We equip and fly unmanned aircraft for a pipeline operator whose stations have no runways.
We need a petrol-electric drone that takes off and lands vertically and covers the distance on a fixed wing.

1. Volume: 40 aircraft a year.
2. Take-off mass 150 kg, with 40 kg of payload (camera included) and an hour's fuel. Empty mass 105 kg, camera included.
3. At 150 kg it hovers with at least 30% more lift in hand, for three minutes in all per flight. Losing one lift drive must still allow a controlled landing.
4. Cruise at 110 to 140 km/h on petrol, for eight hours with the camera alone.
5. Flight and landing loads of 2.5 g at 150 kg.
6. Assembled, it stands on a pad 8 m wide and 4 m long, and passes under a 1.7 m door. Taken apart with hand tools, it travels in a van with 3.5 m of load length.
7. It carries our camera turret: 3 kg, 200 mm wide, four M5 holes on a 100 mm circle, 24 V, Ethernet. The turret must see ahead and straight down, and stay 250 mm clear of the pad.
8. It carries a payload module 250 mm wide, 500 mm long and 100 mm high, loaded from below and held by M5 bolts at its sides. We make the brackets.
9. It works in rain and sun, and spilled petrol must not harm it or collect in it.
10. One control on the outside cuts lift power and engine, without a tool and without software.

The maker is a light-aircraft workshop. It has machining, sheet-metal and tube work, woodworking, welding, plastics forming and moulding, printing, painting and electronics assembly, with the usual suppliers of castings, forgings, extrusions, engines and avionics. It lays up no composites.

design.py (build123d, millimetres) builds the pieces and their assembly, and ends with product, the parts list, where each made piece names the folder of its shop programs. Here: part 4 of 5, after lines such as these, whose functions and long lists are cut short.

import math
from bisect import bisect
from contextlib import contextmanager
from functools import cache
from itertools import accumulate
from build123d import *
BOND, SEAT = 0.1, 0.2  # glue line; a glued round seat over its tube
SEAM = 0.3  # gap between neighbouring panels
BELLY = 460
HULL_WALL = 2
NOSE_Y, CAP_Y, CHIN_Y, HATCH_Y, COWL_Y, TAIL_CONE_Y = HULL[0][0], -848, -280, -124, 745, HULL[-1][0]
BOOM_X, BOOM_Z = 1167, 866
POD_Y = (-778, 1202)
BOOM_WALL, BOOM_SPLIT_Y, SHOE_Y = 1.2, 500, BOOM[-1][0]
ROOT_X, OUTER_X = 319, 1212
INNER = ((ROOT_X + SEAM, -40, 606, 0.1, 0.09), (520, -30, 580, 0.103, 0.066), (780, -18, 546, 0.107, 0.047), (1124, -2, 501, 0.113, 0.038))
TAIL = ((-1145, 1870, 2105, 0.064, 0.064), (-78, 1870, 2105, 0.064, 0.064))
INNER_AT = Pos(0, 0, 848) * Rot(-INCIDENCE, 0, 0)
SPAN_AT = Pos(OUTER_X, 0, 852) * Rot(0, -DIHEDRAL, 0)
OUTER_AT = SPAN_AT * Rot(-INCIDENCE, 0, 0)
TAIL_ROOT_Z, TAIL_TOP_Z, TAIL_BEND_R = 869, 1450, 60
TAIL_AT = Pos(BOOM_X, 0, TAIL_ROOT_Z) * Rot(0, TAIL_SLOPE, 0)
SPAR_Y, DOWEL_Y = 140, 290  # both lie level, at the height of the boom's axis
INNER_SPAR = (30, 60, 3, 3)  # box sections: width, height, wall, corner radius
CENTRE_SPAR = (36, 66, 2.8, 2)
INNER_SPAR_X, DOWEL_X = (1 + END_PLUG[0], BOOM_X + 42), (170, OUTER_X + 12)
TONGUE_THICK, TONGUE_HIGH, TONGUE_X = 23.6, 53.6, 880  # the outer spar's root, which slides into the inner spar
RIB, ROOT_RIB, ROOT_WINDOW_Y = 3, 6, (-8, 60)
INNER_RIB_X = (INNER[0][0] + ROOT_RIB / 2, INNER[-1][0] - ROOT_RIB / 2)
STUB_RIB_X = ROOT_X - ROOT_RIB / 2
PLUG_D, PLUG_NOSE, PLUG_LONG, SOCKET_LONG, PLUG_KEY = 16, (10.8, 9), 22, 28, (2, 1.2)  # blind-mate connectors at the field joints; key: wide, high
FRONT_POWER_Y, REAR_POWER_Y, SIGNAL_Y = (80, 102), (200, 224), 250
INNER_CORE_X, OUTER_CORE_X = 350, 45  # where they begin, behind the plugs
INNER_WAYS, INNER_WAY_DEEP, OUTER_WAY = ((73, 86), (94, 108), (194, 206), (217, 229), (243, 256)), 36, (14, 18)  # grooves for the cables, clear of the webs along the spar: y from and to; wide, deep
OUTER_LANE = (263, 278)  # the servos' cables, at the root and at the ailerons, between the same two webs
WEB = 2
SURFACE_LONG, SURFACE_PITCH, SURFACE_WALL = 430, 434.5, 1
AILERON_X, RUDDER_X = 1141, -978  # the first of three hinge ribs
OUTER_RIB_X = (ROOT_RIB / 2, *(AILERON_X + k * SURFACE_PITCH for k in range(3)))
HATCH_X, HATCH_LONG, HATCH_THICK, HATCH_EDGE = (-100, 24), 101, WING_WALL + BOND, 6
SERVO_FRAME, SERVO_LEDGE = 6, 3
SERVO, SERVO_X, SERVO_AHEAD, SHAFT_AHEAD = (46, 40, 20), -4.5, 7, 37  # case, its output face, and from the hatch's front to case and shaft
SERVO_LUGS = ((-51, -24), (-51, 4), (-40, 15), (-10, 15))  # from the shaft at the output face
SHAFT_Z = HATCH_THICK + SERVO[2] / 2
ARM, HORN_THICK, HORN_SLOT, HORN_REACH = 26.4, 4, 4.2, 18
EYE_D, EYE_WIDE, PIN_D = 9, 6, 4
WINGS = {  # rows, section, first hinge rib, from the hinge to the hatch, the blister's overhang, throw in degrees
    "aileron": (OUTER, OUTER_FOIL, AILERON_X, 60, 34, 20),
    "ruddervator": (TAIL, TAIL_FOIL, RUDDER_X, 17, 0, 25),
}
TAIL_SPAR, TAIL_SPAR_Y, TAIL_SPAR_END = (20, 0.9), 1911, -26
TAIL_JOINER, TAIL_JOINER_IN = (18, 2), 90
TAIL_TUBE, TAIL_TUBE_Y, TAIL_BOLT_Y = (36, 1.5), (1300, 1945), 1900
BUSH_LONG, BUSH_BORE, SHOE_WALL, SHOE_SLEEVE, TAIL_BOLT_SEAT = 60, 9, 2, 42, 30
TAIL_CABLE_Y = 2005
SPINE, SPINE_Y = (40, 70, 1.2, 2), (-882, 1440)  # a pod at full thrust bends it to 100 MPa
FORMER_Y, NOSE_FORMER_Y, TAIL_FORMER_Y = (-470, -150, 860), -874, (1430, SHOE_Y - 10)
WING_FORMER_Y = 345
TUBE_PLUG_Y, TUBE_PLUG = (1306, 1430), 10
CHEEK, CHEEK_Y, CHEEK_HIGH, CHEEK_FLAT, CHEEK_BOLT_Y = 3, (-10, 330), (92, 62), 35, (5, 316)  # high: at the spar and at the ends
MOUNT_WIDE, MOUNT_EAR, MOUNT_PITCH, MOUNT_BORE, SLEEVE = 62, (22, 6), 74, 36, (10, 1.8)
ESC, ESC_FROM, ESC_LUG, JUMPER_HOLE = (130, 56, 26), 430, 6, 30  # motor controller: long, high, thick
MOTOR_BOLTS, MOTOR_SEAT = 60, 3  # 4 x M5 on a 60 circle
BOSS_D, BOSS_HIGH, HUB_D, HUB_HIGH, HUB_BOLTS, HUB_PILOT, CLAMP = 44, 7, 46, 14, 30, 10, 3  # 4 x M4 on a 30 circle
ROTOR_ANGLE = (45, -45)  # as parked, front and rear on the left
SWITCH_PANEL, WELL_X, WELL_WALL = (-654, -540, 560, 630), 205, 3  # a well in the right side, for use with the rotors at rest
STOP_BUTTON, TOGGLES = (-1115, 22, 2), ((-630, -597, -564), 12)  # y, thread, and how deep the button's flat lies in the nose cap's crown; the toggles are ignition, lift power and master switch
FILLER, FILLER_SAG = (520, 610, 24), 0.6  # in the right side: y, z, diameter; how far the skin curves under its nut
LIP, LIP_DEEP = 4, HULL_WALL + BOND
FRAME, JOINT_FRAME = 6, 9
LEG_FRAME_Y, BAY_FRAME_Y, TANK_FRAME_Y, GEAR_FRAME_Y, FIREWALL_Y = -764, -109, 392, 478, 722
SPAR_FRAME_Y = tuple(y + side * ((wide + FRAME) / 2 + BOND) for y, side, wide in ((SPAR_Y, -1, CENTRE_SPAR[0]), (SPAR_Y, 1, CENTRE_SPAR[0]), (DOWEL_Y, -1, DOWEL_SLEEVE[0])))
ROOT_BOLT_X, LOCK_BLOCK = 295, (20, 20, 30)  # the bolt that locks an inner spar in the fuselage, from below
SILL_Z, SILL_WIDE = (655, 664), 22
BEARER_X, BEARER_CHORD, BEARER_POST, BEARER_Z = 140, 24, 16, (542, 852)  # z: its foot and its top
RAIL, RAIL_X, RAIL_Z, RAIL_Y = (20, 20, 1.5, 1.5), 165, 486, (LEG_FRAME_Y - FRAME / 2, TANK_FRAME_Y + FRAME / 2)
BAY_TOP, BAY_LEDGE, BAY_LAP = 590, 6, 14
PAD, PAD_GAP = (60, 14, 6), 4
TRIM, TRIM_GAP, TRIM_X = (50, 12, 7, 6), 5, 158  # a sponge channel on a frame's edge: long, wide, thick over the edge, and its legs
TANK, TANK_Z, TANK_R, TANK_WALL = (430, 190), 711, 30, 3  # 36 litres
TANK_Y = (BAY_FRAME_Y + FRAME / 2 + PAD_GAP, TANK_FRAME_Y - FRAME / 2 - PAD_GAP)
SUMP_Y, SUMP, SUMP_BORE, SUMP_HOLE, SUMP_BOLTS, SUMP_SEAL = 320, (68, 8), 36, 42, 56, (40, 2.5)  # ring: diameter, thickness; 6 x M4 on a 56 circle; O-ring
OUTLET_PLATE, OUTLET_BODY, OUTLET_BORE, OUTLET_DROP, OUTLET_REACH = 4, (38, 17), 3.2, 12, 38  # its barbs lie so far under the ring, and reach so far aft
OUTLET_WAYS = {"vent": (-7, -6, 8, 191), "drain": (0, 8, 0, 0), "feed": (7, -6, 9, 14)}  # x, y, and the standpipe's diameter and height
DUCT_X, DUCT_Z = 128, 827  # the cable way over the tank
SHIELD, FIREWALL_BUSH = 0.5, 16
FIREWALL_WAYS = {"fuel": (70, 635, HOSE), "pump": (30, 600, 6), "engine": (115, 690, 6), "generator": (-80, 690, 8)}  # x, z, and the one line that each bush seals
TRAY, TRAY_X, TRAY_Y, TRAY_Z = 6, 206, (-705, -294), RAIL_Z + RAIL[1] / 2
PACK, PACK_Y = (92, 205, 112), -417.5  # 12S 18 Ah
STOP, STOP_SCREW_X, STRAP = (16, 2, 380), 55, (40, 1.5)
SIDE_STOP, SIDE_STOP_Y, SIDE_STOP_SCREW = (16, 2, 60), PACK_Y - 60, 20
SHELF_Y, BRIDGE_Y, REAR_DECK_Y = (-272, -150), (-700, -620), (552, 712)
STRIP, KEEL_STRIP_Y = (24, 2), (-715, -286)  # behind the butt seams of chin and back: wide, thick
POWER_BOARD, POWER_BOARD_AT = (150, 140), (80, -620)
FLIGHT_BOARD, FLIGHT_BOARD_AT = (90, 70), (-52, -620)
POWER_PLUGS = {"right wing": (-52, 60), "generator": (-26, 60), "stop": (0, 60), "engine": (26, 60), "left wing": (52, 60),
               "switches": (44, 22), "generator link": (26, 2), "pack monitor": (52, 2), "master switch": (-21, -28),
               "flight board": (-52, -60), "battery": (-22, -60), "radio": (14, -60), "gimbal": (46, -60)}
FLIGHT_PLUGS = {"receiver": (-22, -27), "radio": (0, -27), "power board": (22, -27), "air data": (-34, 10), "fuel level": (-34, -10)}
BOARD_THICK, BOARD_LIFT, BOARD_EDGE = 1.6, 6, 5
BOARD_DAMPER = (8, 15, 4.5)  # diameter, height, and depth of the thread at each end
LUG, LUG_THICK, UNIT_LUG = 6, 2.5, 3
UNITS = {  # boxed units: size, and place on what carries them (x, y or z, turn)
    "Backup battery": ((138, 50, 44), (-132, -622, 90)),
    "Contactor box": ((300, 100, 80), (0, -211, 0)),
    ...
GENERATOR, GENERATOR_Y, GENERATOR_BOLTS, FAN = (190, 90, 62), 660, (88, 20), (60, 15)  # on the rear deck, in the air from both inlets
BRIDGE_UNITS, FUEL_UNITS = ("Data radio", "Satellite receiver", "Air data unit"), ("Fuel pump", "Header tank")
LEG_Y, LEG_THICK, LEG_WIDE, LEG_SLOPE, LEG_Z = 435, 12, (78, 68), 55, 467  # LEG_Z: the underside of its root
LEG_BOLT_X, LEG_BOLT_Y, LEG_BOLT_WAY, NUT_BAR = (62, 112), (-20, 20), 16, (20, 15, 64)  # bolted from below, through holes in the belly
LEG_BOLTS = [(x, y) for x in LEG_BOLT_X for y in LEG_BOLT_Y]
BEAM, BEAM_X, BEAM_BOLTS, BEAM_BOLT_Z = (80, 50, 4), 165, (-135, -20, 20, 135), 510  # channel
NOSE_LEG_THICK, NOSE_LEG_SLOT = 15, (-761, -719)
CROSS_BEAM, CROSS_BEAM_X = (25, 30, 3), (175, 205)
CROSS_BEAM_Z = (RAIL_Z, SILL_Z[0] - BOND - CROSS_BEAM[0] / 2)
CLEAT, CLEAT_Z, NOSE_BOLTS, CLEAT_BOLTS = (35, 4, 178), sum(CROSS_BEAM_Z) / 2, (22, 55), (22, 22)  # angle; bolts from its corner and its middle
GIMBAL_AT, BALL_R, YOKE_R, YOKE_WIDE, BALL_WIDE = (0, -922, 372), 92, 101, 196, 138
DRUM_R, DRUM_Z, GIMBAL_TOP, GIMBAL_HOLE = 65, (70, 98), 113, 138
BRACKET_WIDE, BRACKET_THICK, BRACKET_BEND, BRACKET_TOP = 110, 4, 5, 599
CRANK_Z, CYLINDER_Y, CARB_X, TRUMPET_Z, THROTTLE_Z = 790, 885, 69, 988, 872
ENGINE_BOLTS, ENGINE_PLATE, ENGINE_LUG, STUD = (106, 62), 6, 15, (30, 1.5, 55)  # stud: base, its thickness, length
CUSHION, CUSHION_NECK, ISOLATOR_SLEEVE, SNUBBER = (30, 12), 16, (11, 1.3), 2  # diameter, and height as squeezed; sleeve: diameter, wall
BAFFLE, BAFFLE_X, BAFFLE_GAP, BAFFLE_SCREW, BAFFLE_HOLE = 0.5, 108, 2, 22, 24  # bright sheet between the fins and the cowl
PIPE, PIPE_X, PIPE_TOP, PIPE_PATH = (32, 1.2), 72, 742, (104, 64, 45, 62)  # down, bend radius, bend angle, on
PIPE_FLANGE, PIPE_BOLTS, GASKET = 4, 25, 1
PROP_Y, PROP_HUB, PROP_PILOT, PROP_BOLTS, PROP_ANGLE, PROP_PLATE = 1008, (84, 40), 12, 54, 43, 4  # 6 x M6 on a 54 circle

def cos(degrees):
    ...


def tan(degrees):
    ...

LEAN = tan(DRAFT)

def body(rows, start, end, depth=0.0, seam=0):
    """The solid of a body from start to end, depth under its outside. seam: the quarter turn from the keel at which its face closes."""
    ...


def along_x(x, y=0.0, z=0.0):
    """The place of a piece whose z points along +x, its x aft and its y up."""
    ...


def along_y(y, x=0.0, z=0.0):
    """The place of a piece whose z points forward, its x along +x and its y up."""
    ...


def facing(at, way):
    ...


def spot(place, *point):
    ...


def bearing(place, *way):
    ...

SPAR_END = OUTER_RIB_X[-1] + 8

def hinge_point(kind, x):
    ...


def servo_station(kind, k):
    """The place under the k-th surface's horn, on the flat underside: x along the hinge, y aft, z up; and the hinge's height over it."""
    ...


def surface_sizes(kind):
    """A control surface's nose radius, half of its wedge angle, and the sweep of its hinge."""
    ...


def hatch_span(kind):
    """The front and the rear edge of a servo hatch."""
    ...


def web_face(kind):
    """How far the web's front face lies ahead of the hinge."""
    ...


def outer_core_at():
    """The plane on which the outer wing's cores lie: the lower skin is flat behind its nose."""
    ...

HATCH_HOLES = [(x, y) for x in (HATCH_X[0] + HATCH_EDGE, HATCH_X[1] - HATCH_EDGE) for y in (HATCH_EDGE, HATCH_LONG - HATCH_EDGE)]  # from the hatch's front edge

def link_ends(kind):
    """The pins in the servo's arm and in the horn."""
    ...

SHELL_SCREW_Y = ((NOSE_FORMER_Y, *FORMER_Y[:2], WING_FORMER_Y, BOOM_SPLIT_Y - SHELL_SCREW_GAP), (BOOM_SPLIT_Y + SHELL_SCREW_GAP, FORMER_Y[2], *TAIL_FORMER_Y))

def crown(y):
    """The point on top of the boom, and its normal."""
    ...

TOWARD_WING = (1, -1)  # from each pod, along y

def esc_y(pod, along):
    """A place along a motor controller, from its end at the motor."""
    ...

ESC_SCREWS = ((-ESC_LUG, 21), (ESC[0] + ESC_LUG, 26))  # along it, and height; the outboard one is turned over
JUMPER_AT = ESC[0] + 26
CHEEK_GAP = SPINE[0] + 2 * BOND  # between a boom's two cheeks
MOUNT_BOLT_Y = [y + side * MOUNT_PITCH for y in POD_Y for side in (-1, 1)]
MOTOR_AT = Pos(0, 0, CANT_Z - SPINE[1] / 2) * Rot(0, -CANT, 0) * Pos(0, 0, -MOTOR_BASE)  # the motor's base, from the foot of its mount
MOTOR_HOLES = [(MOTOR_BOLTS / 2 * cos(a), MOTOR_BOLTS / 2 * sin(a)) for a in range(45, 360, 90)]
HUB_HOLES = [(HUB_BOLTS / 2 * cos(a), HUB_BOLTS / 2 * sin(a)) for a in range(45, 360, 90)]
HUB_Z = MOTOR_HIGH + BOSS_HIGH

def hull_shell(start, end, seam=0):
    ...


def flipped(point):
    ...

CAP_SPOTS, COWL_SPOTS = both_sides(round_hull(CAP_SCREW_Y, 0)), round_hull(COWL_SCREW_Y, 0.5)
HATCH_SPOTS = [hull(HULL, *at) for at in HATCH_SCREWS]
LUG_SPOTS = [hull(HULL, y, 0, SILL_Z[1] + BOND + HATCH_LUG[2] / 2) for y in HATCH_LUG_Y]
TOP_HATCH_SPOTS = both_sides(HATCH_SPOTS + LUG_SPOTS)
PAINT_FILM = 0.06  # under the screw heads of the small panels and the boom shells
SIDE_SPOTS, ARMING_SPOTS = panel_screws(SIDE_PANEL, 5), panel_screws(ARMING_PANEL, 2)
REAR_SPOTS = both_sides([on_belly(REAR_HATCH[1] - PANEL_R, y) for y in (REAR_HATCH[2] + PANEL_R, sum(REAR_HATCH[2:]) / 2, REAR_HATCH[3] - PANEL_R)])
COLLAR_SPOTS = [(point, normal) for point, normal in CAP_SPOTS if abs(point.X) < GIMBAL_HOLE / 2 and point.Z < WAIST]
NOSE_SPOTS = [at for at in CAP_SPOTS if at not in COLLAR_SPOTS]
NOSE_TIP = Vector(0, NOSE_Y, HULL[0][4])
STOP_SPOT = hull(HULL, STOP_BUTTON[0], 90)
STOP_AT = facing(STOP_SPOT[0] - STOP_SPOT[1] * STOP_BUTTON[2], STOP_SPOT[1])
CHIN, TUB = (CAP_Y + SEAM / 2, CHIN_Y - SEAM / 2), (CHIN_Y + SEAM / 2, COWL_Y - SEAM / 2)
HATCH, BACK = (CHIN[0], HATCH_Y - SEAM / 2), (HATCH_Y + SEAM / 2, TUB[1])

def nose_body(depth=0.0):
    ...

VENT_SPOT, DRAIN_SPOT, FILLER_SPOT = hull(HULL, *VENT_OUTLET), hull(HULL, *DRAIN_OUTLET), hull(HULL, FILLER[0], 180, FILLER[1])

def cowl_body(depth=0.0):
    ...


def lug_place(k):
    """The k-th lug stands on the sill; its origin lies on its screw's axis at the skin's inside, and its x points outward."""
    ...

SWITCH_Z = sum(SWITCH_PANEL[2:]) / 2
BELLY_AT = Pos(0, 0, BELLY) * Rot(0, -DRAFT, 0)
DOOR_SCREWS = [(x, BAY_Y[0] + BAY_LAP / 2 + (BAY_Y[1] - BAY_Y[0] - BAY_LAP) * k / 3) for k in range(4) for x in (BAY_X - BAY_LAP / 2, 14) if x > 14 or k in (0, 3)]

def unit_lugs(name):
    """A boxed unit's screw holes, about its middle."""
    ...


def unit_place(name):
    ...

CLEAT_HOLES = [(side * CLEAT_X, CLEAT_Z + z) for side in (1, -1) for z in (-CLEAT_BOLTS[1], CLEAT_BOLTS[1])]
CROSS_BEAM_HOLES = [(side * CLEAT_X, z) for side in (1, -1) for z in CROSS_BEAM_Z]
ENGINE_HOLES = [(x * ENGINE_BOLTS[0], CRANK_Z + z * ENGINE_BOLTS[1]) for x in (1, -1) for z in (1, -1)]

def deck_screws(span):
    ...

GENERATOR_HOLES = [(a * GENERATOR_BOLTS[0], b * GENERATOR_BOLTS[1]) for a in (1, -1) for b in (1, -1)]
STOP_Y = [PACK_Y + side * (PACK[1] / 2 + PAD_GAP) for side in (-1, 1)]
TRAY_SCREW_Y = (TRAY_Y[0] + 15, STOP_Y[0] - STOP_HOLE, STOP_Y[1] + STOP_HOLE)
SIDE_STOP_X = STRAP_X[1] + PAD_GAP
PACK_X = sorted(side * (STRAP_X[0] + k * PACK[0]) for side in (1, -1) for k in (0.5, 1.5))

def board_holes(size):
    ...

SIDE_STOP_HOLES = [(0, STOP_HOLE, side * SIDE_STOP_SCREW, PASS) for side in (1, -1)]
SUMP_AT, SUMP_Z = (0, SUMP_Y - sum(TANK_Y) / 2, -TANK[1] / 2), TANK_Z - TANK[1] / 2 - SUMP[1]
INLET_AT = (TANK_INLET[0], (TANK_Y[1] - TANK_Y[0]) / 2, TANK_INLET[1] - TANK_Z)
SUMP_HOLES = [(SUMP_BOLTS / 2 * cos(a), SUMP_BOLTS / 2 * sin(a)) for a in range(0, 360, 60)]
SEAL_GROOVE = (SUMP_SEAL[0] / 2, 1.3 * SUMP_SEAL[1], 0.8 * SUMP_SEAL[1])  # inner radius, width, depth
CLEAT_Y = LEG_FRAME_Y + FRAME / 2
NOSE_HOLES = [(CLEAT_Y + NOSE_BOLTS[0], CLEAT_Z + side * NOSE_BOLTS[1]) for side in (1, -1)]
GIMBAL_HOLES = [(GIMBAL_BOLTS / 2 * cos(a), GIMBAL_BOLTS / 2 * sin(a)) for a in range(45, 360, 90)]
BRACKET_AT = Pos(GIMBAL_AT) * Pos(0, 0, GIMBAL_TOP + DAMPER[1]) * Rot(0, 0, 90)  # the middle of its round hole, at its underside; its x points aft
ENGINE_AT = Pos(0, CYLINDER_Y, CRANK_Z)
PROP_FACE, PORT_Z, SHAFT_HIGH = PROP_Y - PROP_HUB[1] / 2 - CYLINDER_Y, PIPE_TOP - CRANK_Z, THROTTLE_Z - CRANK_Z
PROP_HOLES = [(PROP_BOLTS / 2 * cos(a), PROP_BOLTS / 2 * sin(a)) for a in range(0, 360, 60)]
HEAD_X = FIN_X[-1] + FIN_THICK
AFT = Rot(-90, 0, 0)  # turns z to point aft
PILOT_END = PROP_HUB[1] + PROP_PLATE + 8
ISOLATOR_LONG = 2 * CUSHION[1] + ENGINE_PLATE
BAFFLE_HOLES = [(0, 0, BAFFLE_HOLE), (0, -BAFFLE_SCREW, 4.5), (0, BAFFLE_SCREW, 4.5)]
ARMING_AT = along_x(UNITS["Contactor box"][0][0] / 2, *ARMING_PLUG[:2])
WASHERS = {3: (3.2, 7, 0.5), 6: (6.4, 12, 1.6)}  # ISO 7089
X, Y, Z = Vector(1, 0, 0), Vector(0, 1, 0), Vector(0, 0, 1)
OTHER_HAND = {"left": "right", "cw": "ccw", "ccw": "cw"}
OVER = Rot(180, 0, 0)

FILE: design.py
class Bench:
    """Where each copy goes, the way it gets there, what holds it and what moves. Everything is said for the left side, and mirrored while side is -1."""

    def __init__(self):
        self.side, self.places, self.bodies = 1, {}, {"airframe": []}
        self.joins, self.joints, self.drives, self.loops, self.cables, self.groups, self.steps = [], [], [], [], [], [], []

    def sides(self):
        for self.side in (1, -1):
            yield "left" if self.side > 0 else "right"
        self.side = 1

    def xyz(self, point):
        x, y, z = Vector(point)
        return [round(self.side * x, 5), round(y, 5), round(z, 5)]

    def copy(self, name, place, flip, body):
        """flip: the piece's own axis that is reversed on the right; a handed piece gives way to its other hand."""
        if self.side < 0:
            stem, _, hand = name.rpartition(" ")
            name, flip = (f"{stem} {OTHER_HAND[hand]}", "x") if hand in OTHER_HAND else (name, flip)
            origin, x, z = (flipped(v) for v in (place.position, bearing(place, 1, 0, 0), bearing(place, 0, 0, 1)))
            place = Plane(origin, x_dir=-x if flip == "x" else x, z_dir=-z if flip == "z" else z).location
        self.places.setdefault(name, []).append(place)
        self.bodies.setdefault(body, []).append(copy := f"{name}-{len(self.places[name])}")
        return copy

    def step(self, copies, way, travel):
        self.steps.append({"put": copies, "from": self.xyz(way), "travel": round(travel)})

    def put(self, name, place=Location(), way=Z, travel=60, flip="x", body="airframe", glue=(), weld=(), press=()):
        copy = self.copy(name, place, flip, body)
        self.step([copy], way, travel)
        self.joins += [[copy, other, how] for how, others in (("glue", glue), ("weld", weld), ("press", press)) for other in others]
        return copy

    def unit(self, *parts, way=Z, travel=60):
        """The parts of one bought unit: name, place, flip, body."""
        copies = [self.copy(*part) for part in parts]
        self.step(copies, way, travel)
        return copies

    def screw(self, name, places, travel=30, body="airframe"):
        """Screws, nuts or washers, each along its own axis."""
        ways = {}
        for place in places:
            ways.setdefault(tuple(round(v, 5) for v in bearing(place, 0, 0, 1)), []).append(self.copy(name, place, "x", body))
        for way, copies in ways.items():
            self.step(copies, way, travel)

    def bolt(self, d, length, places, grip, washer=False):
        """Bolts with lock nuts, and a washer under the head where it bears on laminate."""
        if washer:
            self.screw(f"Washer M{d}", places)
        self.screw(f"Screw M{d}x{length}", [at * Pos(0, 0, WASHERS[d][2] if washer else 0) for at in places], length + 10)
        self.screw(f"Nut M{d}", [at * Pos(0, 0, -grip) * OVER for at in places], 16)

    @contextmanager
    def group(self, name, way, travel):
        """What is built aside, and then comes in as one."""
        outer, self.steps = self.steps, []
        yield
        self.groups.append({"group": name, "steps": self.steps})
        self.steps = outer
        self.step(["@" + name], way, travel)

    def hinge(self, name, on, at, axis, **more):
        x, y, z = self.xyz(axis)
        self.joints.append({"name": name, "type": "hinge", "on": on, "moves": name, "at": self.xyz(at), "axis": [self.side * v for v in (x, y, z)], **more})

    def drive(self, joint, by, rated, peak, speed):
        self.drives.append({"joint": joint, "by": by, "rated": rated, "peak": peak, "speed": speed, "brake": False})

    def cable(self, d, colour, *corners):
        """It runs straight between the corners, and rounds each at a little over three diameters."""
        points = [Vector(corner) for corner in corners]
        ways = [(b - a).normalized() for a, b in zip(points, points[1:])]
        through = [(points[0], ways[0])]
        for corner, before, after in zip(points[1:], ways, ways[1:]):
            cut = max(3.2 * d * tan(before.get_angle(after) / 2), d)
            through += [(corner - before * cut, before), (corner + after * cut, after)]
        through.append((points[-1], ways[-1]))
        self.cables.append({"d": d, "finish": f"{colour} rubber", "through": [["airframe", self.xyz(at), self.xyz(way)] for at, way in through]})

    def copies(self, name, piece):
        return [place * piece for place in self.places[name]]


def on_skin(skin, spots):
    """The places of screws whose heads bear on a lofted skin."""
    return [facing(min((hit for hit, _ in skin.find_intersection_points(Axis(point, normal))), key=lambda hit: (hit - point - normal).length), normal) for point, normal in spots]


def fit_unit(bench, name, carrier, hung=False):
    """A boxed unit and its screws; carrier: the place of the face that it lies on, or hangs under."""
    at = carrier * unit_place(name) * Rot(180 * hung, 0, 0)
    plug = [("Arming plug", at * ARMING_AT, "x", "airframe")] * (name == "Contactor box")
    bench.unit((name, at, "x", "airframe"), *plug, way=bearing(at, 0, 0, 1), travel=40)
    bench.screw("Screw 2.9x9.5", [at * Pos(*lug, UNIT_LUG) for lug in unit_lugs(name)], UNITS[name][0][2] + 15)


def board_feet(size, at):
    return [Pos(at[0] + x, at[1] + y, TRAY_Z + TRAY) for x, y in board_holes(size)]


def fit_boards(bench):
    """The power board stands on spacers. The flight board floats on bobbins, each with one screw from below and another from above."""
    feet = board_feet(POWER_BOARD, POWER_BOARD_AT)
    bench.screw("Board spacer", feet)
    bench.put("Power board", Pos(*POWER_BOARD_AT, TRAY_Z + TRAY + BOARD_LIFT), Z, 30)
    bench.screw("Screw 2.9x16", [foot * Pos(0, 0, BOARD_LIFT + BOARD_THICK) for foot in feet])
    feet = board_feet(FLIGHT_BOARD, FLIGHT_BOARD_AT)
    under = [foot * Pos(0, 0, -TRAY) * OVER for foot in feet]
    bench.screw("Board damper", feet)
    bench.screw("Washer M3", under)
    bench.screw("Screw M3x10", [at * Pos(0, 0, WASHERS[3][2]) for at in under])
    bench.put("Flight board", Pos(*FLIGHT_BOARD_AT, TRAY_Z + TRAY + BOARD_DAMPER[1]), Z, 30)
    bench.screw("Screw M3x5", [foot * Pos(0, 0, BOARD_DAMPER[1] + BOARD_THICK) for foot in feet])


def set_inserts(bench, holder, spots):
    for point, normal in spots:
        bench.put("Insert", facing(point - normal * LIP_DEEP, normal), normal, 20, press=[holder])


TANK_AT = Pos(0, sum(TANK_Y) / 2, TANK_Z)
DECK_Z = SILL_Z[1] + TRAY
TRIM_PLACES = [*((x, -TANK[1] / 2 - TRIM_GAP, 0) for x in (-TRIM_X, 0, TRIM_X)), *((x, TANK[1] / 2 + TRIM_GAP, 180) for x in (-TRIM_X, TRIM_X)),
               *((side * (TANK[0] / 2 + TRIM_GAP), 0, -90 * side) for side in (1, -1))]  # round the tank: x, z, turn


def stick_pads(bench, on, way, along, points):
    for point in points:
        bench.put("Sponge pad", Plane(point, x_dir=along, z_dir=way).location, way, 20, glue=[on])


def build_frame(bench):
    """The fuselage's skeleton with the tank in it; gives the copies that the skins are bonded to."""
    put, frame = bench.put, {}
    rails = [put("Rail", along_y(RAIL_Y[1], RAIL_X, RAIL_Z)) for _ in bench.sides()]
    frame["joint"] = put("Joint frame", along_y(CHIN_Y), -Y, 520, glue=rails)
    frame["leg"] = put("Leg frame", along_y(LEG_FRAME_Y), -Y, 30, glue=rails)
    with bench.group("centre section", Z, 60):
        spar = put("Centre spar", along_x(-ROOT_X, SPAR_Y, BOOM_Z))
        arches = [put("Front spar frame", along_y(SPAR_FRAME_Y[0]), -Y, glue=[spar]), put("Middle spar frame", along_y(SPAR_FRAME_Y[1]), Y, glue=[spar])]
        stubs = [put("Stub rib", INNER_AT * along_x(STUB_RIB_X), X, 30, "z", glue=[spar, *arches]) for _ in bench.sides()]
        put("Dowel sleeve", along_x(-ROOT_X, DOWEL_Y, BOOM_Z), X, 2 * ROOT_X + 10, glue=stubs)
        arches.append(put("Rear spar frame", along_y(SPAR_FRAME_Y[2]), -Z, 500, glue=stubs))
        for stub, _ in zip(stubs, bench.sides()):
            for y in (*FRONT_POWER_Y, *REAR_POWER_Y, SIGNAL_Y):
                put("Socket", along_x(ROOT_X, y, BOOM_Z), X, 40, glue=[stub])
        bench.side = 1
        for arch, y in zip(arches, SPAR_FRAME_Y):
            for x, z, turn in TRIM_PLACES:
                at = Pos(x, y, TANK_Z + z) * Rot(0, turn, 0)
                put("Edge trim", at, bearing(at, 0, 0, 1), 20, glue=[arch])
        tank = put("Fuel tank", TANK_AT, Y, 520)
    bench.joins += [[arch, rail, "glue"] for arch in arches for rail in rails]
    for key, y, inward, way, travel, holders in (("bay", BAY_FRAME_Y, Y, Z, 450, rails), ("tank", TANK_FRAME_Y, -Y, Y, 260, rails + stubs)):
        with bench.group(f"{key} frame", way, travel):
            frame[key] = put(f"{key.capitalize()} frame", along_y(y))
            stick_pads(bench, frame[key], inward, Z, [Vector(0, y, TANK_Z + z) + inward * FRAME / 2 for z in (-32, 32)])
        bench.joins += [[frame[key], other, "glue"] for other in holders]
    put("Tank inlet", TANK_AT * facing(INLET_AT, Y), Y, 40, weld=[tank])
    put("Sump ring", Pos(0, SUMP_Y, SUMP_Z), -Z, 40, weld=[tank])

    with bench.group("leg beam", Y, 60):
        beam = put("Leg beam", along_x(0, LEG_Y, LEG_Z + LEG_THICK))
        for x in (side * x for x in LEG_BOLT_X for side in (1, -1)):
            put("Nut bar", along_y(LEG_Y, x, LEG_Z + LEG_THICK + BEAM[2] + NUT_BAR[1] / 2), Z, 60, glue=[beam])
    bench.bolt(6, 20, [along_y(TANK_FRAME_Y - FRAME / 2, x, BEAM_BOLT_Z) for x in BEAM_BOLTS], FRAME + BEAM[2], washer=True)
    frame["gear"] = put("Gear frame", along_y(GEAR_FRAME_Y), Y)
    bench.bolt(6, 20, [facing((x, GEAR_FRAME_Y + FRAME / 2, BEAM_BOLT_Z), Y) for x in BEAM_BOLTS], FRAME + BEAM[2], washer=True)
    with bench.group("nose gear", Y, 30):
        put("Nose leg", along_x(0))
        for _ in bench.sides():
            put("Leg cleat", Pos(NOSE_LEG_THICK / 2, CLEAT_Y, CLEAT_Z), X, flip="z")
        bench.bolt(6, 35, [along_x(NOSE_LEG_THICK / 2 + CLEAT[1], *at) for at in NOSE_HOLES], NOSE_LEG_THICK + 2 * CLEAT[1])
    front = LEG_FRAME_Y - FRAME / 2
    beams = [put(f"{level} cross beam", Plane((0, front, z), x_dir=Z, z_dir=X).location, -Y, glue=[frame["leg"]]) for level, z in zip(("Lower", "Upper"), CROSS_BEAM_Z)]
    bench.bolt(5, 25, [along_y(front - CROSS_BEAM[2], *at) for at in CROSS_BEAM_HOLES], CROSS_BEAM[2] + FRAME + CLEAT[1])
    put("Gimbal bracket", BRACKET_AT, -Y)
    bench.bolt(5, 25, [along_y(front - BRACKET_THICK, *at) for at in CLEAT_HOLES], BRACKET_THICK + FRAME + CLEAT[1])

    top, pad_z = Pos(0, 0, TRAY_Z + TRAY), TRAY_Z + TRAY + STOP[0] - PAD[1] / 2
    put("Tray", Pos(0, 0, TRAY_Z + TRAY / 2), Z, 200)
    for y, side in zip(STOP_Y, (-1, 1)):
        stop = put("Pack stop", top * Pos(0, y) * Rot(0, 0, 90 * side) * Rot(90, 0, 0))
        stick_pads(bench, stop, -Y * side, X, [(x, y, pad_z) for x in PACK_X])
    bench.screw("Screw 3.9x13", [top * Pos(side * RAIL_X, y, STOP[1] * (k > 0)) for k, y in enumerate(TRAY_SCREW_Y) for side in (1, -1)])
    bench.screw("Screw 2.9x9.5", [top * Pos(side * STOP_SCREW_X, y, STOP[1]) for y in TRAY_SCREW_Y[1:] for side in (1, -1)])
    for _ in bench.sides():
        stick_pads(bench, put("Side stop", top * along_y(SIDE_STOP_Y, SIDE_STOP_X), flip="z"), -X, Y, [(SIDE_STOP_X, SIDE_STOP_Y, pad_z)])
        bench.screw("Screw 2.9x9.5", [top * Pos(SIDE_STOP_X + at, SIDE_STOP_Y + y, SIDE_STOP[1]) for _, at, y, _ in SIDE_STOP_HOLES])
    fit_boards(bench)
    fit_unit(bench, "Backup battery", top)

    bearers = [frame[k] for k in ("leg", "joint", "bay", "tank", "gear")] + arches + beams[1:]
    frame["sills"] = [put("Sill", Pos(0, 0, sum(SILL_Z) / 2), X, 60, "z", glue=bearers) for _ in bench.sides()]
    trusses = [put("Engine bearer", along_x(BEARER_X), Y, 140, "z", glue=[frame["tank"], arches[2]]) for _ in bench.sides()]
    with bench.group("rear deck", Y, 190):
        rear = put("Rear deck", Pos(0, 0, DECK_Z - TRAY / 2))
        put("Generator unit", Pos(0, GENERATOR_Y, DECK_Z))
        bench.screw("Screw M4x12", [Pos(x, GENERATOR_Y + y, SILL_Z[1]) * OVER for x, y in GENERATOR_HOLES])
        for name in FUEL_UNITS:
            fit_unit(bench, name, Pos(0, 0, SILL_Z[1]), hung=True)
    bench.joins += [[rear, other, "glue"] for other in frame["sills"] + trusses]
    with bench.group("firewall", Y, 60):
        frame["firewall"] = put("Firewall", along_y(FIREWALL_Y))
        face = FIREWALL_Y + FRAME / 2
        put("Heat shield", along_y(face + SHIELD / 2), Y, 30)
        for at in ENGINE_HOLES:
            put("Firewall stud", along_y(face - FRAME, *at), -Y, STUD[2] + 5, glue=[frame["firewall"]])
        frame["cowl rings"], _ = ([put(f"{level} cowl ring left", Location(), Y, glue=[frame["firewall"]]) for _ in bench.sides()] for level in ("Upper", "Lower"))
        for line, (x, z, _) in FIREWALL_WAYS.items():
            put({"fuel": "Fuel tee", "generator": "Generator bush"}.get(line, "Firewall bush"), Pos(x, face + SHIELD, z) * AFT, Y, 35, glue=[frame["firewall"]])
        fit_unit(bench, "Ignition unit", Pos(0, face + SHIELD, 2 * UNITS["Ignition unit"][1][1]) * AFT)
    bench.joins += [[frame["firewall"], other, "glue"] for other in frame["sills"] + trusses]
    frame["hatch rings"] = []
    for _, sill in zip(bench.sides(), frame["sills"]):
        frame["hatch rings"].append(put("Hatch ring left", Location(), -Y, 30, glue=[frame["bay"]]))
        set_inserts(bench, frame["hatch rings"][-1], HATCH_SPOTS[1:])
        for k, name in enumerate(("Front", "Middle", "Rear")):
            set_inserts(bench, put(f"{name} hatch lug", lug_place(k), Z, 30, "y", glue=[sill]), LUG_SPOTS[k:k + 1])
    return frame | {"arches": arches, "stubs": stubs}


def fit_switches(bench, chin_half):
    bench.put("Switch well", Location(), -X, 80, glue=[chin_half])
    for y in TOGGLES[0]:
        at = along_x(WELL_X - WELL_WALL, y, SWITCH_Z)
        bench.unit(("Toggle switch", at, "x", "airframe"), ("Toggle lever", at, "x", "airframe"), way=-X, travel=40)
        bench.screw("Toggle nut", [along_x(WELL_X, y, SWITCH_Z)], 45)


def close_fuselage(bench, frame):
    """Skins with their fittings, and main legs."""
    put = bench.put
    with bench.group("tub", -Z, 260):
        tub = put("Tub")
        point, normal = VENT_SPOT
        put("Vent bush", facing(point - normal * (HULL_WALL + BOND), -normal), -normal, 20, glue=[tub])
        put("Drain valve", facing(*DRAIN_SPOT), DRAIN_SPOT[1], 50, glue=[tub])
        put("Filler", facing(*FILLER_SPOT), FILLER_SPOT[1], 60, glue=[tub])
        bench.screw("Filler nut", [facing(*FILLER_SPOT) * Pos(0, 0, -HULL_WALL - FILLER_SAG) * OVER], 50)
        put("Hatch ledge", Location(), Z, 220, glue=[tub])
        for _ in bench.sides():
            ledge = put("Bay ledge", BELLY_AT * Pos(0, 0, LIP_DEEP + BAY_LEDGE / 2), Z, 220, "z", glue=[tub])
            for at in DOOR_SCREWS:
                put("Flanged insert", BELLY_AT * Pos(*at, LIP_DEEP + BAY_LEDGE), bearing(BELLY_AT, 0, 0, 1), 20, glue=[ledge])
    bench.joins += [[tub, other, "glue"] for other in (frame["joint"], frame["bay"], frame["tank"], frame["gear"], frame["firewall"], *frame["arches"], *frame["sills"])]
    keel = Pos(0, 0, BELLY + LIP_DEEP + LEAN * STRIP[0] / 2 + STRIP[1] / 2)
    for hand in bench.sides():
        put("Main leg", Pos(0, LEG_Y), X, 200, "y")
        bench.screw("Leg screw", [Pos(x, LEG_Y + y, LEG_Z) * OVER for x, y in LEG_BOLTS], 50)
        with bench.group(f"{hand} chin", X, 300):
            chin_half = put("Chin left")
            set_inserts(bench, put("Nose ring left", Location(), -X, 260, glue=[chin_half]), HATCH_SPOTS[:1])
            if hand == "left":
                for name in ("Front ledge", "Rear ledge"):
                    put(name, Location(), -X, 60, glue=[chin_half])
                strip = put("Keel strip", keel, -X, 60, glue=[chin_half])
            else:
                fit_switches(bench, chin_half)
        bench.joins += [[chin_half, other, "glue"] for other in (frame["leg"], frame["joint"])]
    bench.joins += [["Chin left-1", "Chin right-1", "glue"], [strip, "Chin right-1", "glue"], ["Nose ring left-1", "Nose ring right-1", "glue"]]
    for k, hand in enumerate(bench.sides()):
        with bench.group(f"{hand} back", X, 340):
            back = put("Back left")
            put("Inlet duct left", Location(), -X, 60, glue=[back])
            if hand == "left":
                strips = [put(f"{end} crown strip", Location(), -Z, 30, glue=[back]) for end in ("Front", "Rear")]
        bench.joins += [[back, other, "glue"] for other in (frame["bay"], frame["tank"], frame["firewall"], *frame["arches"], frame["stubs"][k], frame["sills"][k], frame["cowl rings"][k], frame["hatch rings"][k])]
    bench.joins += [[other, "Back right-1", "glue"] for other in ("Back left-1", *strips)]


def fit_engine(bench):
    put = bench.put
    flange, shaft = ENGINE_AT * Pos(0, PROP_FACE) * AFT * Rot(0, 0, 90 - PROP_ANGLE), ENGINE_AT * Pos(0, 0, SHAFT_HIGH)
    studs = [facing((x, FIREWALL_Y + FRAME / 2 + SHIELD + SNUBBER, z), Y) for x, z in ENGINE_HOLES]
    bench.screw("Snubbing washer", [at * Pos(0, 0, -SNUBBER) for at in studs], STUD[2])
    bench.screw("Isolator sleeve", studs, STUD[2])
    bench.screw("Engine isolator", studs, STUD[2])
    engine, crank, servo, throttle = bench.unit(("Engine", ENGINE_AT, "x", "airframe"), ("Crankshaft", flange, "x", "pusher"),
                                                ("Throttle servo", shaft, "x", "airframe"), ("Throttle shaft", shaft, "x", "throttle"), way=Y)
    for at in studs:
        put("Rebound cushion", at * Pos(0, 0, ISOLATOR_LONG) * OVER, Y, 35)
    bench.screw("Snubbing washer", [at * Pos(0, 0, ISOLATOR_LONG) for at in studs], 25)
    bench.screw("Nut M8", [at * Pos(0, 0, ISOLATOR_LONG + SNUBBER) for at in studs], 25)
    bench.hinge("pusher", "airframe", flange.position, -Y)
    bench.drive("pusher", [engine, crank], 26, 28, 39000)
    bench.hinge("throttle", "airframe", shaft.position, X, range=[0, 80])
    bench.drive("throttle", [servo, throttle], 0.8, 1.2, 300)
    for hand in bench.sides():
        head, port = ENGINE_AT * Plane((HEAD_X, 0, 0), x_dir=Z, z_dir=-X).location, ENGINE_AT * Pos(PIPE_X, 0, PORT_Z - GASKET)
        put("Cylinder baffle", head, X, 90)
        bench.screw("Screw M4x8", [head * Pos(x, y, -BAFFLE) * OVER for x, y, _ in BAFFLE_HOLES[1:]])
        put("Exhaust gasket", port * Pos(0, 0, GASKET / 2), -Z, 30)
        with bench.group(f"{hand} exhaust", -Z, 30):
            foot = put("Exhaust flange", port * Pos(0, 0, -PIPE_FLANGE / 2))
            put("Exhaust pipe", port * Pos(0, 0, -1), -Z, 20, weld=[foot])
        bench.screw("Screw M5x12", [port * Pos(x, 0, -PIPE_FLANGE) * OVER for x in (-PIPE_BOLTS, PIPE_BOLTS)])
    return flange

def fit_propeller(bench, flange):
    top = flange * Pos(0, 0, PROP_HUB[1] + PROP_PLATE)
    bench.put("Pusher propeller", flange * Pos(0, 0, PROP_HUB[1] / 2) * OVER, Y, 70, body="pusher")
    bench.put("Propeller plate", top * Pos(0, 0, -PROP_PLATE / 2), Y, 20, body="pusher")
    bench.screw("Screw M6x55", [top * Pos(*at) for at in PROP_HOLES], 60, "pusher")
    bench.put("Spinner", top, Y, 20, body="pusher")
    bench.screw("Screw M5x10", [flange * Pos(0, 0, PILOT_END + 3)], 60, "pusher")


def fit_nose(bench):
    """The gimbal is screwed on from above; then the nose cap slides on past it."""
    at = Pos(GIMBAL_AT)
    bench.put("Gimbal collar", Location(), -Z, 30)
    bench.screw("Screw 2.9x9.5", on_skin(nose_body(), COLLAR_SPOTS))
    with bench.group("gimbal", -Z, 100):
        base, yoke, ball, _ = bench.unit(("Gimbal base", at, "x", "airframe"), ("Gimbal yoke", at, "x", "gimbal pan"), ("Gimbal ball", at, "x", "gimbal tilt"), ("Gimbal optics", at, "x", "gimbal tilt"))
        bench.screw("Gimbal damper", [at * Pos(*hole, GIMBAL_TOP) for hole in GIMBAL_HOLES])
    bench.screw("Screw M5x10", [BRACKET_AT * Pos(*hole, BRACKET_THICK) for hole in GIMBAL_HOLES])
    with bench.group("nose cap", -Y, 200):
        bench.put("Pitot", facing(NOSE_TIP - Y * SEAT, -Y), -Y, 40, glue=[bench.put("Nose cap")])
        bench.unit(("Stop button", STOP_AT, "x", "airframe"), ("Stop head", STOP_AT, "x", "airframe"), way=STOP_SPOT[1], travel=40)
        bench.screw("Stop nut", [STOP_AT * Pos(0, 0, -HULL_WALL) * OVER], 40)
    bench.screw("Screw 2.9x9.5", on_skin(nose_body(), NOSE_SPOTS))
    bench.hinge("gimbal pan", "airframe", GIMBAL_AT, Z)
    bench.hinge("gimbal tilt", "gimbal pan", GIMBAL_AT, X, range=[-20, 110])
    bench.drive("gimbal pan", [base, yoke], 0.6, 1.2, 120)
    bench.drive("gimbal tilt", [yoke, ball], 0.6, 1.2, 120)


def fit_covers(bench):
    """Decks, batteries and everything that comes off in service."""
    put = bench.put
    put("Rear hatch", Location(), -Z, 60)
    bench.screw("White screw", [at * Pos(0, 0, PAINT_FILM) for at in on_skin(hull_shell(*TUB, 2), REAR_SPOTS)])
    for name, span, units in (("Shelf", SHELF_Y, ["Contactor box"]), ("Bridge", BRIDGE_Y, BRIDGE_UNITS)):
        put(name, Pos(0, 0, DECK_Z - TRAY / 2), Z, 30)
        bench.screw("Screw 2.9x13", [Pos(side * x, y, DECK_Z) for x, y in deck_screws(span) for side in (1, -1)])
        for unit in units:
            fit_unit(bench, unit, Pos(0, 0, DECK_Z))
    for _ in bench.sides():
        packs = [put("Lift pack", Pos(x, PACK_Y, TRAY_Z + TRAY), Z, 220) for x in PACK_X[2:]]
        strap = bench.copy("Pack strap", Pos(0, PACK_Y, TRAY_Z + TRAY), "y", "airframe")
        bench.steps.append({"put": [strap], "in_place": "threaded"})
        bench.joins += [[strap, other, "tie"] for other in packs]
    with bench.group("top hatch", Z, 220):
        set_inserts(bench, put("Arming ledge", Location(), -X, 60, glue=[put("Top hatch")]), ARMING_SPOTS)
    bench.screw("Hatch screw", on_skin(hull_shell(*HATCH), TOP_HATCH_SPOTS))
    for name, skin, spots, screw in (("Arming panel", hull_shell(*HATCH), ARMING_SPOTS, "Panel screw"), ("Side panel", hull_shell(*CHIN, 2), SIDE_SPOTS, "Screw 2.9x9.5")):
        put(name, Location(), X, 30)
        bench.screw(screw, [at * Pos(0, 0, PAINT_FILM) for at in on_skin(skin, spots)])
    sump = Pos(0, SUMP_Y, SUMP_Z)
    with bench.group("fuel outlet", -Z, OUTLET_WAYS["vent"][3] + SUMP_Z - BELLY + 10):
        put("Fuel outlet", sump)
        put("Sump seal", sump * Pos(0, 0, SUMP_SEAL[1] / 2 - SEAL_GROOVE[2]), Z, 200)
    bench.screw("Screw M4x10", [sump * Pos(*at, -OUTLET_PLATE) * OVER for at in SUMP_HOLES])
    for _ in bench.sides():
        put("Bay door", BELLY_AT * Pos(0, 0, HULL_WALL / 2), -Z, 30, "z")
        bench.screw("Hatch screw", [BELLY_AT * Pos(*at) * OVER for at in DOOR_SCREWS])
        put("Cowl left", Location(), X, 220)
        bench.screw("Screw 2.9x9.5", on_skin(cowl_body(), COWL_SPOTS))


def surface_place(kind, k, panel):
    station_at, high = servo_station(kind, k)
    return panel * station_at * Pos(0, 0, high) * Rot(-surface_sizes(kind)[1], 0, 0)


def surface_name(hand, kind, k):
    return f"{hand} {('inner', 'outer')[k]} {kind}"


def hang_surfaces(bench, hand, kind, panel, ribs):
    """Both surfaces of a panel go between its hinge ribs, and the rod is pushed through them."""
    for k in (0, 1):
        name, at = surface_name(hand, kind, k), surface_place(kind, k, panel)
        with bench.group(name, bearing(panel, 0, 1, 0), 80):
            surface = bench.put(kind.capitalize(), at, flip="z", body=name)
            bench.put("Aileron horn" if kind == "aileron" else "Tail horn", at * along_x(0), bearing(at, 0, 0, -1), 30, "z", name, glue=[surface])
    middle, way = (panel * Pos(hinge_point(kind, WINGS[kind][2] + SURFACE_PITCH))).position, bearing(at, 1, 0, 0)
    bench.put("Hinge rod", facing(middle, way), way, 2 * SURFACE_PITCH + 10, glue=ribs[-1:])


def skin_panel(bench, hand, kind, panel, part, inside):
    """The webs ahead of the surfaces, the lower skin with its servo frames, then the upper one. Both skins are bonded to all that is inside."""
    with bench.group(f"{hand} {part.lower()} lower skin", bearing(panel, 0, 0, -1), 80):
        lower, webs = bench.put(f"{part} lower skin left", panel), []
        for k in (0, 1):
            at = panel * servo_station(kind, k)[0]
            up = bearing(at, 0, 0, 1)
            bench.put("Servo frame", at * Pos(0, hatch_span(kind)[0], HATCH_THICK + SERVO_FRAME / 2), up, 30, "z", glue=[lower])
            ahead = web_face(kind) - WEB / 2
            webs.append(bench.put("Aileron web" if kind == "aileron" else "Tail web", at * along_y(-ahead, ahead * tan(surface_sizes(kind)[2]), HATCH_THICK), up, 30, glue=[lower]))
    bench.joins += [[lower, other, "glue"] for other in inside]
    return [lower, bench.put(f"{part} upper skin left", panel, bearing(panel, 0, 0, 1), 80, glue=[lower, *inside, *webs])]


def fit_servo(bench, hand, kind, k, panel):
    """Servo, arm and pushrod ride in on the hatch; the pushrod is then pinned to the horn."""
    name, at, part = surface_name(hand, kind, k), panel * servo_station(kind, k)[0], "Aileron" if kind == "aileron" else "Tail"
    front, (near, far) = at * Pos(0, hatch_span(kind)[0]), link_ends(kind)
    shaft, along, up = front * Pos(0, SHAFT_AHEAD, SHAFT_Z), bearing(at, 1, 0, 0), bearing(at, 0, 0, 1)
    rod = at * Pos(near + X * (HORN_THICK + EYE_WIDE + 0.2) / 2) * Rot(math.degrees(math.atan2(far.Z - near.Z, far.Y - near.Y)), 0, 0)
    with bench.group(f"{name} hatch", -up, 60):
        bench.put("Wing hatch left" if kind == "aileron" else "Tail hatch left", front)
        with bench.group(f"{name} servo", up, 60):
            case, arm = bench.unit(("Servo", shaft * Pos(SERVO_X, 0), "z", "airframe"), ("Servo arm", shaft, "y", f"{name} arm"))
            bench.put(f"{part} pushrod", rod, along, 20, body=f"{name} rod")
            bench.screw("Link pin", [at * along_x(HORN_THICK / 2, near.Y, near.Z)], 15, f"{name} arm")
        bench.screw("Screw 2.9x9.5", [shaft * Pos(SERVO_X + x, y, LUG_THICK / 2) for x, y in SERVO_LUGS])
    bench.screw("White screw", [front * Pos(*hole) * OVER for hole in HATCH_HOLES])
    bench.screw("Link pin", [at * along_x(HORN_THICK / 2, far.Y, far.Z)], 15, name)
    throw = WINGS[kind][5]
    bench.hinge(name, "airframe", surface_place(kind, k, panel).position, along, range=[-throw, throw])
    bench.hinge(f"{name} arm", "airframe", shaft.position, along)
    bench.hinge(f"{name} rod", f"{name} arm", spot(at, *near), along)
    bench.loops.append({"between": [f"{name} rod", name], "at": bench.xyz(spot(at, *far)), "axis": bench.xyz(along)})
    bench.drive(name, [case, arm], 4, 6, 200)


def servo_lead(kind, k, panel):
    """The last corner and the end of a servo's cable."""
    at = panel * servo_station(kind, k)[0] * Pos(SERVO_X - 25, hatch_span(kind)[0] + SERVO_AHEAD + SERVO[1], SHAFT_Z)
    return spot(at, 0, 25, 0), at.position


def build_outer_wing(bench, hand):
    put, along = bench.put, bearing(SPAN_AT, 1, 0, 0)
    with bench.group(f"{hand} outer wing", X, OUTER_X - TONGUE_X + 20):
        spar = put("Outer spar", SPAN_AT * along_y(SPAR_Y), flip="z")
        names = ("Outer root rib", "Inboard hinge rib", "Middle hinge rib", "Outboard hinge rib")
        ribs = [put(name, OUTER_AT * along_x(x), along, SPAR_END - x + 20, "z", glue=[spar]) for name, x in zip(names, OUTER_RIB_X)]
        put("Plug", along_x(BOOM_X + SPINE_SIDE + SEAM, SIGNAL_Y, BOOM_Z), -X, 40, glue=ribs[:1])
        hang_surfaces(bench, hand, "aileron", OUTER_AT, ribs[1:])
        flat = OUTER_AT * outer_core_at()
        cores = [put(f"{name} core left", flat, bearing(flat, 0, 0, 1), 80, glue=[spar]) for name in ("Outer", "Middle", "End")]
        skins = skin_panel(bench, hand, "aileron", OUTER_AT, "Outer", ribs + cores)
        put("Wing tip left", OUTER_AT, along, 30, glue=skins)
        for k in (0, 1):
            fit_servo(bench, hand, "aileron", k, OUTER_AT)
    bench.screw("Screw M6x20", [Pos(BOOM_X, SPAR_Y, BOOM_Z + INNER_SPAR[1] / 2)], 50)


def build_tail(bench):
    put, top = bench.put, Pos(0, TAIL_SPAR_Y, TAIL_TOP_Z)
    with bench.group("tail", Y, TAIL_TUBE_Y[1] - SHOE_Y + 20):
        joiner = put("Tail joiner", top)
        put("Tail top lower", top, -Z, 60, glue=[joiner, put("Tail top upper", top, Z, 60, glue=[joiner])])
        for hand in bench.sides():
            down = bearing(TAIL_AT, 1, 0, 0)
            with bench.group(f"{hand} tail slope", down, TAIL_JOINER_IN + 20):
                spar = put("Tail spar", TAIL_AT * along_x(TAIL[0][0], TAIL_SPAR_Y))
                rib_x = (TAIL[0][0] + RIB / 2, *(RUDDER_X + k * SURFACE_PITCH for k in range(3)))
                ribs = [put("Tail hinge rib" if k == 2 else "Tail rib", TAIL_AT * along_x(x), down, TAIL_SPAR_END - x + 20, "z", glue=[spar]) for k, x in enumerate(rib_x)]
                hang_surfaces(bench, hand, "ruddervator", TAIL_AT, ribs[1:])
                skins = skin_panel(bench, hand, "ruddervator", TAIL_AT, "Tail", ribs)
                shoe = put("Tail shoe left", BOOM_AT, down, 80, glue=[spar, *skins])
                put("Plug", BOOM_AT * along_y(TAIL_TUBE_Y[1] + SEAM) * OVER, -Y, 150, glue=[shoe])
                for k in (0, 1):
                    fit_servo(bench, hand, "ruddervator", k, TAIL_AT)
            bench.joins.append([spar, joiner, "glue"])
    for _ in bench.sides():
        bench.screw("Screw M5x25", [BOOM_AT * Pos(0, TAIL_BOLT_Y, -TAIL_BOLT_SEAT) * OVER], 50)


BOOM_AT, SPINE_SIDE = Pos(BOOM_X, 0, BOOM_Z), INNER_SPAR_X[1] - BOOM_X
MOTORS = [(pod, level) for pod in (0, 1) for level in (0, 1)]  # front or rear, upper or lower


def mount_place(pod, level):
    return BOOM_AT * Pos(0, POD_Y[pod]) * Rot(180 * level, 0, 0) * Pos(0, 0, SPINE[1] / 2)


def bell_place(pod, level):
    return mount_place(pod, level) * MOTOR_AT * Rot(0, 0, ROTOR_ANGLE[pod] * (1 - 2 * level))


def rotor_name(hand, pod, level):
    return f"{hand} {('front', 'rear')[pod]} {('upper', 'lower')[level]} rotor"


def build_boom(bench, hand):
    """A boom with its inner wing panel; its spar and rear tube slide into the fuselage."""
    put = bench.put
    with bench.group(f"{hand} boom", X, ROOT_X + 20):
        spine = put("Boom spine", BOOM_AT)
        for name, y in (("Boom former", FORMER_Y[1]), ("Boom former", FORMER_Y[0]), ("Pod former", NOSE_FORMER_Y)):
            put(name, BOOM_AT * along_y(y), -Y, y - SPINE_Y[0] + 20, glue=[spine])
        for name, y in (("Boom former", WING_FORMER_Y), ("Boom joint former", BOOM_SPLIT_Y), ("Boom former", FORMER_Y[2]), ("Neck former", TAIL_FORMER_Y[0])):
            put(name, BOOM_AT * along_y(y), Y, SPINE_Y[1] - y + 20, glue=[spine])
        with bench.group(f"{hand} tail tube", Y, SPINE_Y[1] - TAIL_TUBE_Y[0] + 20):
            end = BOOM_AT * along_y(TAIL_TUBE_Y[1])
            stub = put("Tail tube", end)
            collars = [put("Tube collar", BOOM_AT * along_y(y + TUBE_PLUG / 2) * Rot(0, 0, turn), Z * cos(turn), 30, glue=[stub]) for y in TUBE_PLUG_Y for turn in (0, 180)]
            put("Tail former", BOOM_AT * along_y(TAIL_FORMER_Y[1]), Y, 130, glue=[stub])
            put("Socket", end * OVER, Y, 40, glue=[put("Tail bush", end, Y, BUSH_LONG + 10, glue=[stub])])
        bench.joins += [[collar, spine, "glue"] for collar in collars]
        for y in CHEEK_BOLT_Y:
            put("Cheek sleeve", BOOM_AT * along_x(-CHEEK_GAP / 2, y), X, 50, glue=[spine])
        side = CHEEK_GAP / 2 + CHEEK
        cheeks = [put("Boom cheek", BOOM_AT * along_x(out * (side - CHEEK / 2)), X * out, 30, "z", glue=[spine]) for out in (1, -1)]
        bench.bolt(5, 60, [BOOM_AT * along_x(side, y) for y in CHEEK_BOLT_Y], 2 * side)
        for y in MOUNT_BOLT_Y:
            put("Mount sleeve", BOOM_AT * Pos(0, y, -SPINE[1] / 2), Z, 80, glue=[spine])
        for pod, level in MOTORS:
            name, foot = rotor_name(hand, pod, level), mount_place(pod, level)
            axis = bearing(foot * MOTOR_AT, 0, 0, 1)
            with bench.group(name, bearing(foot, 0, 0, 1), 30):
                put("Motor mount", foot, flip="y")
                motor = bench.unit(("Motor stator", foot * MOTOR_AT, "y", "airframe"), ("Motor bell", bell_place(pod, level), "y", name), way=axis)
                bench.screw("Screw M5x10", [foot * MOTOR_AT * Pos(*hole, -MOTOR_SEAT) * OVER for hole in MOTOR_HOLES])
            bench.hinge(name, "airframe", (foot * MOTOR_AT).position, axis * (1 - 2 * level) * (1 if pod != level else -1))
            bench.drive(name, motor, 10, 16, 27600)
        bench.bolt(6, 90, [BOOM_AT * Pos(0, y, SPINE[1] / 2 + MOUNT_EAR[1]) for y in MOUNT_BOLT_Y], SPINE[1] + 2 * MOUNT_EAR[1])
        for pod in (0, 1):
            for out in (1, -1):
                at = BOOM_AT * Plane((out * SPINE[0] / 2, esc_y(pod, 0), 0), x_dir=Y * TOWARD_WING[pod], z_dir=X * out).location
                put("Jumper bush", at * Pos(JUMPER_AT, 0), X * out, 20, glue=[spine])
                put("Motor controller", at, X * out, 30, "y")
                bench.screw("Screw 2.9x6.5", [at * Pos(along, high * bench.side, LUG_THICK) for along, high in ESC_SCREWS])
        put("Socket", along_x(BOOM_X + SPINE_SIDE, SIGNAL_Y, BOOM_Z), X, 40, glue=[spine, cheeks[0]])
        put("Cable bush", facing((BOOM_X - side, SIGNAL_Y, BOOM_Z), -X), -X, 20, glue=[spine, cheeks[1]])
        spar = put("Inner spar", along_x(INNER_SPAR_X[0], SPAR_Y, BOOM_Z), -X, 90, glue=[spine, *cheeks])
        put("Lock block", along_x(ROOT_BOLT_X, SPAR_Y, BOOM_Z - INNER_SPAR[1] / 2 + INNER_SPAR[2] + LOCK_BLOCK[1] / 2), -X, ROOT_BOLT_X + 30, glue=[spar])
        dowel = put("Rear tube", along_x(DOWEL_X[0], DOWEL_Y, BOOM_Z), -X, 100, glue=[spine, *cheeks])
        put("Spar plug", along_x(INNER_SPAR_X[0], SPAR_Y, BOOM_Z) * OVER, -X, 30, glue=[spar])
        for x, way in zip(DOWEL_X, (-X, X)):
            put("Tube plug", facing((x, DOWEL_Y, BOOM_Z), way), way, 30, glue=[dowel])
        for pod, name in enumerate(("Boom front shell", "Boom rear shell")):
            for at in (BOOM_AT, BOOM_AT * Rot(0, 180, 0)):
                put(name, at, bearing(at, 0, 0, 1), 110)
                for y in SHELL_SCREW_Y[pod]:
                    dark = y == WING_FORMER_Y and at is BOOM_AT
                    bench.screw("Screw 2.9x9.5" if dark else "White screw", [at * facing(*crown(y)) * Pos(0, 0, PAINT_FILM)])
        names = ("Inner root rib", "Inner end rib")
        ribs = [put(name, INNER_AT * along_x(x), -X, x + 20, "z", glue=[spar, dowel]) for name, x in list(zip(names, INNER_RIB_X))[::-1]]
        for y in (*FRONT_POWER_Y, *REAR_POWER_Y, SIGNAL_Y):
            put("Plug", along_x(INNER[0][0], y, BOOM_Z), -X, 40, glue=ribs[-1:])
        up = bearing(INNER_AT, 0, 0, 1)
        above = put("Inner upper core left", INNER_AT, up, 100, glue=[spar])
        below = put("Inner lower core left", INNER_AT, -up, 100, glue=[spar, above])
        put("Inner upper skin left", INNER_AT, Z, 100, glue=[put("Inner lower skin left", INNER_AT, -Z, 100, glue=[*ribs, below]), *ribs, above])
    bench.screw("Screw M6x20", [Pos(ROOT_BOLT_X, SPAR_Y, BOOM_Z - CENTRE_SPAR[1] / 2) * OVER], 100)


def fit_rotors(bench, hand):
    """Upper and lower rotor turn opposite ways, and so do neighbours. Yaw comes from the cant: its arm of 0.121 m, less the blades' drag at 0.056, leaves 0.065.
    The mixer therefore takes its sense of yaw from the cant, and the aircraft turns its nose into the wind to hover."""
    for pod, level in MOTORS:
        name, hub = rotor_name(hand, pod, level), bell_place(pod, level) * Pos(0, 0, HUB_Z)
        way = bearing(hub, 0, 0, 1)
        bench.put("Rotor ccw" if pod != level else "Rotor cw", hub * Pos(0, 0, HUB_HIGH / 2) * Rot(180 * level, 0, 0), way, 30, body=name)
        bench.put("Rotor clamp", hub * Pos(0, 0, HUB_HIGH + CLAMP / 2), way, 20, body=name)
        bench.screw("Screw M4x25", [hub * Pos(*hole, HUB_HIGH + CLAMP) for hole in HUB_HOLES], 35, name)


# ================================================================ Cables
DUCT_LANE = DUCT_Z - 10
MOTOR_LEADS = ((6, "black", -7), (6, "black", 0), (6, "black", 7), (3, "grey", 13))  # three phases and the Hall sensor: diameter, colour, place in their row
BOX_TOP = DECK_Z + UNITS["Contactor box"][0][2]
BOX_Y = UNITS["Contactor box"][1][1]
BOARD_Z = TRAY_Z + TRAY + BOARD_LIFT + BOARD_THICK
IGNITION_FACE = Vector(0, FIREWALL_Y + FRAME / 2 + SHIELD + UNITS["Ignition unit"][0][2], UNITS["Ignition unit"][1][1])


def power_plug(name, z=BOARD_Z):
    return Vector(*POWER_BOARD_AT, z) + Vector(POWER_PLUGS[name])


def flight_plug(name, z=BOARD_Z - BOARD_LIFT + BOARD_DAMPER[1]):
    return Vector(*FLIGHT_BOARD_AT, z) + Vector(FLIGHT_PLUGS[name])


def to_duct(plug, lane):
    """From a plug of the power board over the packs and the contactor box."""
    return power_plug(plug), power_plug(plug, 650), (lane, BOX_Y - 70, DUCT_LANE - 20), (lane, BOX_Y, DUCT_LANE)


def to_socket(lane, y):
    return (lane, y, DUCT_LANE), (240, y, BOOM_Z), (ROOT_X - SOCKET_LONG, y, BOOM_Z)


def in_boom(*points):
    return [spot(BOOM_AT, *point) for point in points]


def wire_side(bench):
    """From the contactor box to the lift motors, and from the wing root to the controllers and servos."""
    cable, plug_end, channel, face = bench.cable, INNER[0][0] + PLUG_LONG, -30, SPINE[0] / 2 + 8.5
    for pod, (lanes, ys) in enumerate((((120, 105), FRONT_POWER_Y), ((85, 70), REAR_POWER_Y))):
        for lane, y, colour, up in zip(lanes, ys, ("red", "black"), (1, -1)):
            cable(8, colour, (lane, BOX_Y, BOX_TOP), (lane, BOX_Y, DUCT_LANE), *to_socket(lane, y))
            cable(8, colour, (plug_end, y, BOOM_Z), (plug_end + 60, y, BOOM_Z), *in_boom((-110, y, 5 * up), (channel, y, 5 * up), (channel, y - 50 * TOWARD_WING[pod], 17 * up), (channel, esc_y(pod, ESC[0]), 17 * up)))
        for d, colour, z in ((6, "red", 4), (6, "black", -4), (3, "grey", -10)):
            cable(d, colour, *in_boom(*((x, esc_y(pod, along), z) for x, along in ((-face, ESC[0]), (-face, JUMPER_AT), (face, JUMPER_AT), (face, ESC[0])))))
        for level in (0, 1):
            out, base = 1 - 2 * level, mount_place(pod, level) * MOTOR_AT
            for d, colour, row in MOTOR_LEADS:
                end = spot(base, 44 * out, (12 + row) * TOWARD_WING[pod] * out, 0)
                cable(d, colour, *in_boom(*((face * out, esc_y(pod, along), row * out) for along in (0, 80 - ESC_FROM))), end - bearing(base, 0, 0, 45 - row), end)
    junction = SPINE_SIDE - SOCKET_LONG
    cable(6, "grey", (plug_end, SIGNAL_Y, BOOM_Z), *in_boom((junction, SIGNAL_Y, 0)))
    exits = [[(-11, esc_y(pod, JUMPER_AT), 10), (-face, esc_y(pod, JUMPER_AT), 10), (-face, esc_y(pod, ESC[0]), 10)] for pod in (0, 1)]
    over = (INNER_SPAR[1] + SPINE[1]) / 4 - SPINE[2] / 2
    cable(3, "grey", *in_boom((junction, SIGNAL_Y - 5, 3), (0, SIGNAL_Y - 5, 3), (-11, SPAR_Y + 40, over), (-11, SPAR_Y - 40, over), (0, 0, 10), *[(0, *exits[0][0][1:]), *exits[0][1:]]))
    cable(3, "grey", *in_boom((junction, SIGNAL_Y + 3, 5), (0, SIGNAL_Y + 3, 5), (0, DOWEL_Y - 10, 16), (0, DOWEL_Y + 60, 16), *[(0, *exits[1][0][1:]), *exits[1][1:]]))
    cable(5, "grey", *in_boom((junction, SIGNAL_Y, -5), (-10, SIGNAL_Y, -5), (-10, DOWEL_Y - 12, -22), (-10, MOUNT_BOLT_Y[-1] - 90, -22), (-11, MOUNT_BOLT_Y[-1], -4), (-10, TAIL_TUBE_Y[0] + 20, 0),
                              (0, TAIL_TUBE_Y[0] + 200, 0), (0, TAIL_TUBE_Y[1] - SOCKET_LONG, 0)))
    for k, up in ((0, -2.2), (1, 2.2)):
        start = Vector(BOOM_X + SPINE_SIDE + SEAM + PLUG_LONG, SIGNAL_Y + up, BOOM_Z - 3)
        lane = [spot(OUTER_AT * outer_core_at(), x, y + up, OUTER_WAY[1] - 4) for x, y in ((OUTER_CORE_X + 2, OUTER_LANE[0]), *((x + 5, OUTER_LANE[1]) for x in OUTER_RIB_X[1:2 + k]))]
        cable(4, "grey", start, start + X * 6, *lane, *servo_lead("aileron", k, OUTER_AT))
        lane = [spot(TAIL_AT, x, TAIL_CABLE_Y, -up) for x in (0, RUDDER_X + (k + 1) * SURFACE_PITCH - 20)]
        cable(4, "grey", spot(BOOM_AT, 0, TAIL_TUBE_Y[1] + SEAM + PLUG_LONG, -up), *lane, *servo_lead("ruddervator", k, TAIL_AT))
    coil, plug = IGNITION_FACE + Vector(40, 0, 22), ENGINE_AT.position + Vector(181, -9, 0)
    cable(5, "black", coil, coil + Y * 45, (100, 800, CRANK_Z), (110, 835, CRANK_Z), (plug.X, 835, CRANK_Z), plug)


def through_firewall(line, start, end):
    x, z, _ = FIREWALL_WAYS[line]
    return Vector(x, start, z), Vector(x, end, z)


def unit_face(name, x, side, z):
    """A point on the front (-1) or rear (1) face of a boxed unit, x from its middle."""
    (_, wide, _), (centre, y, _) = UNITS[name]
    return Vector(centre + x, y + side * wide / 2, z)
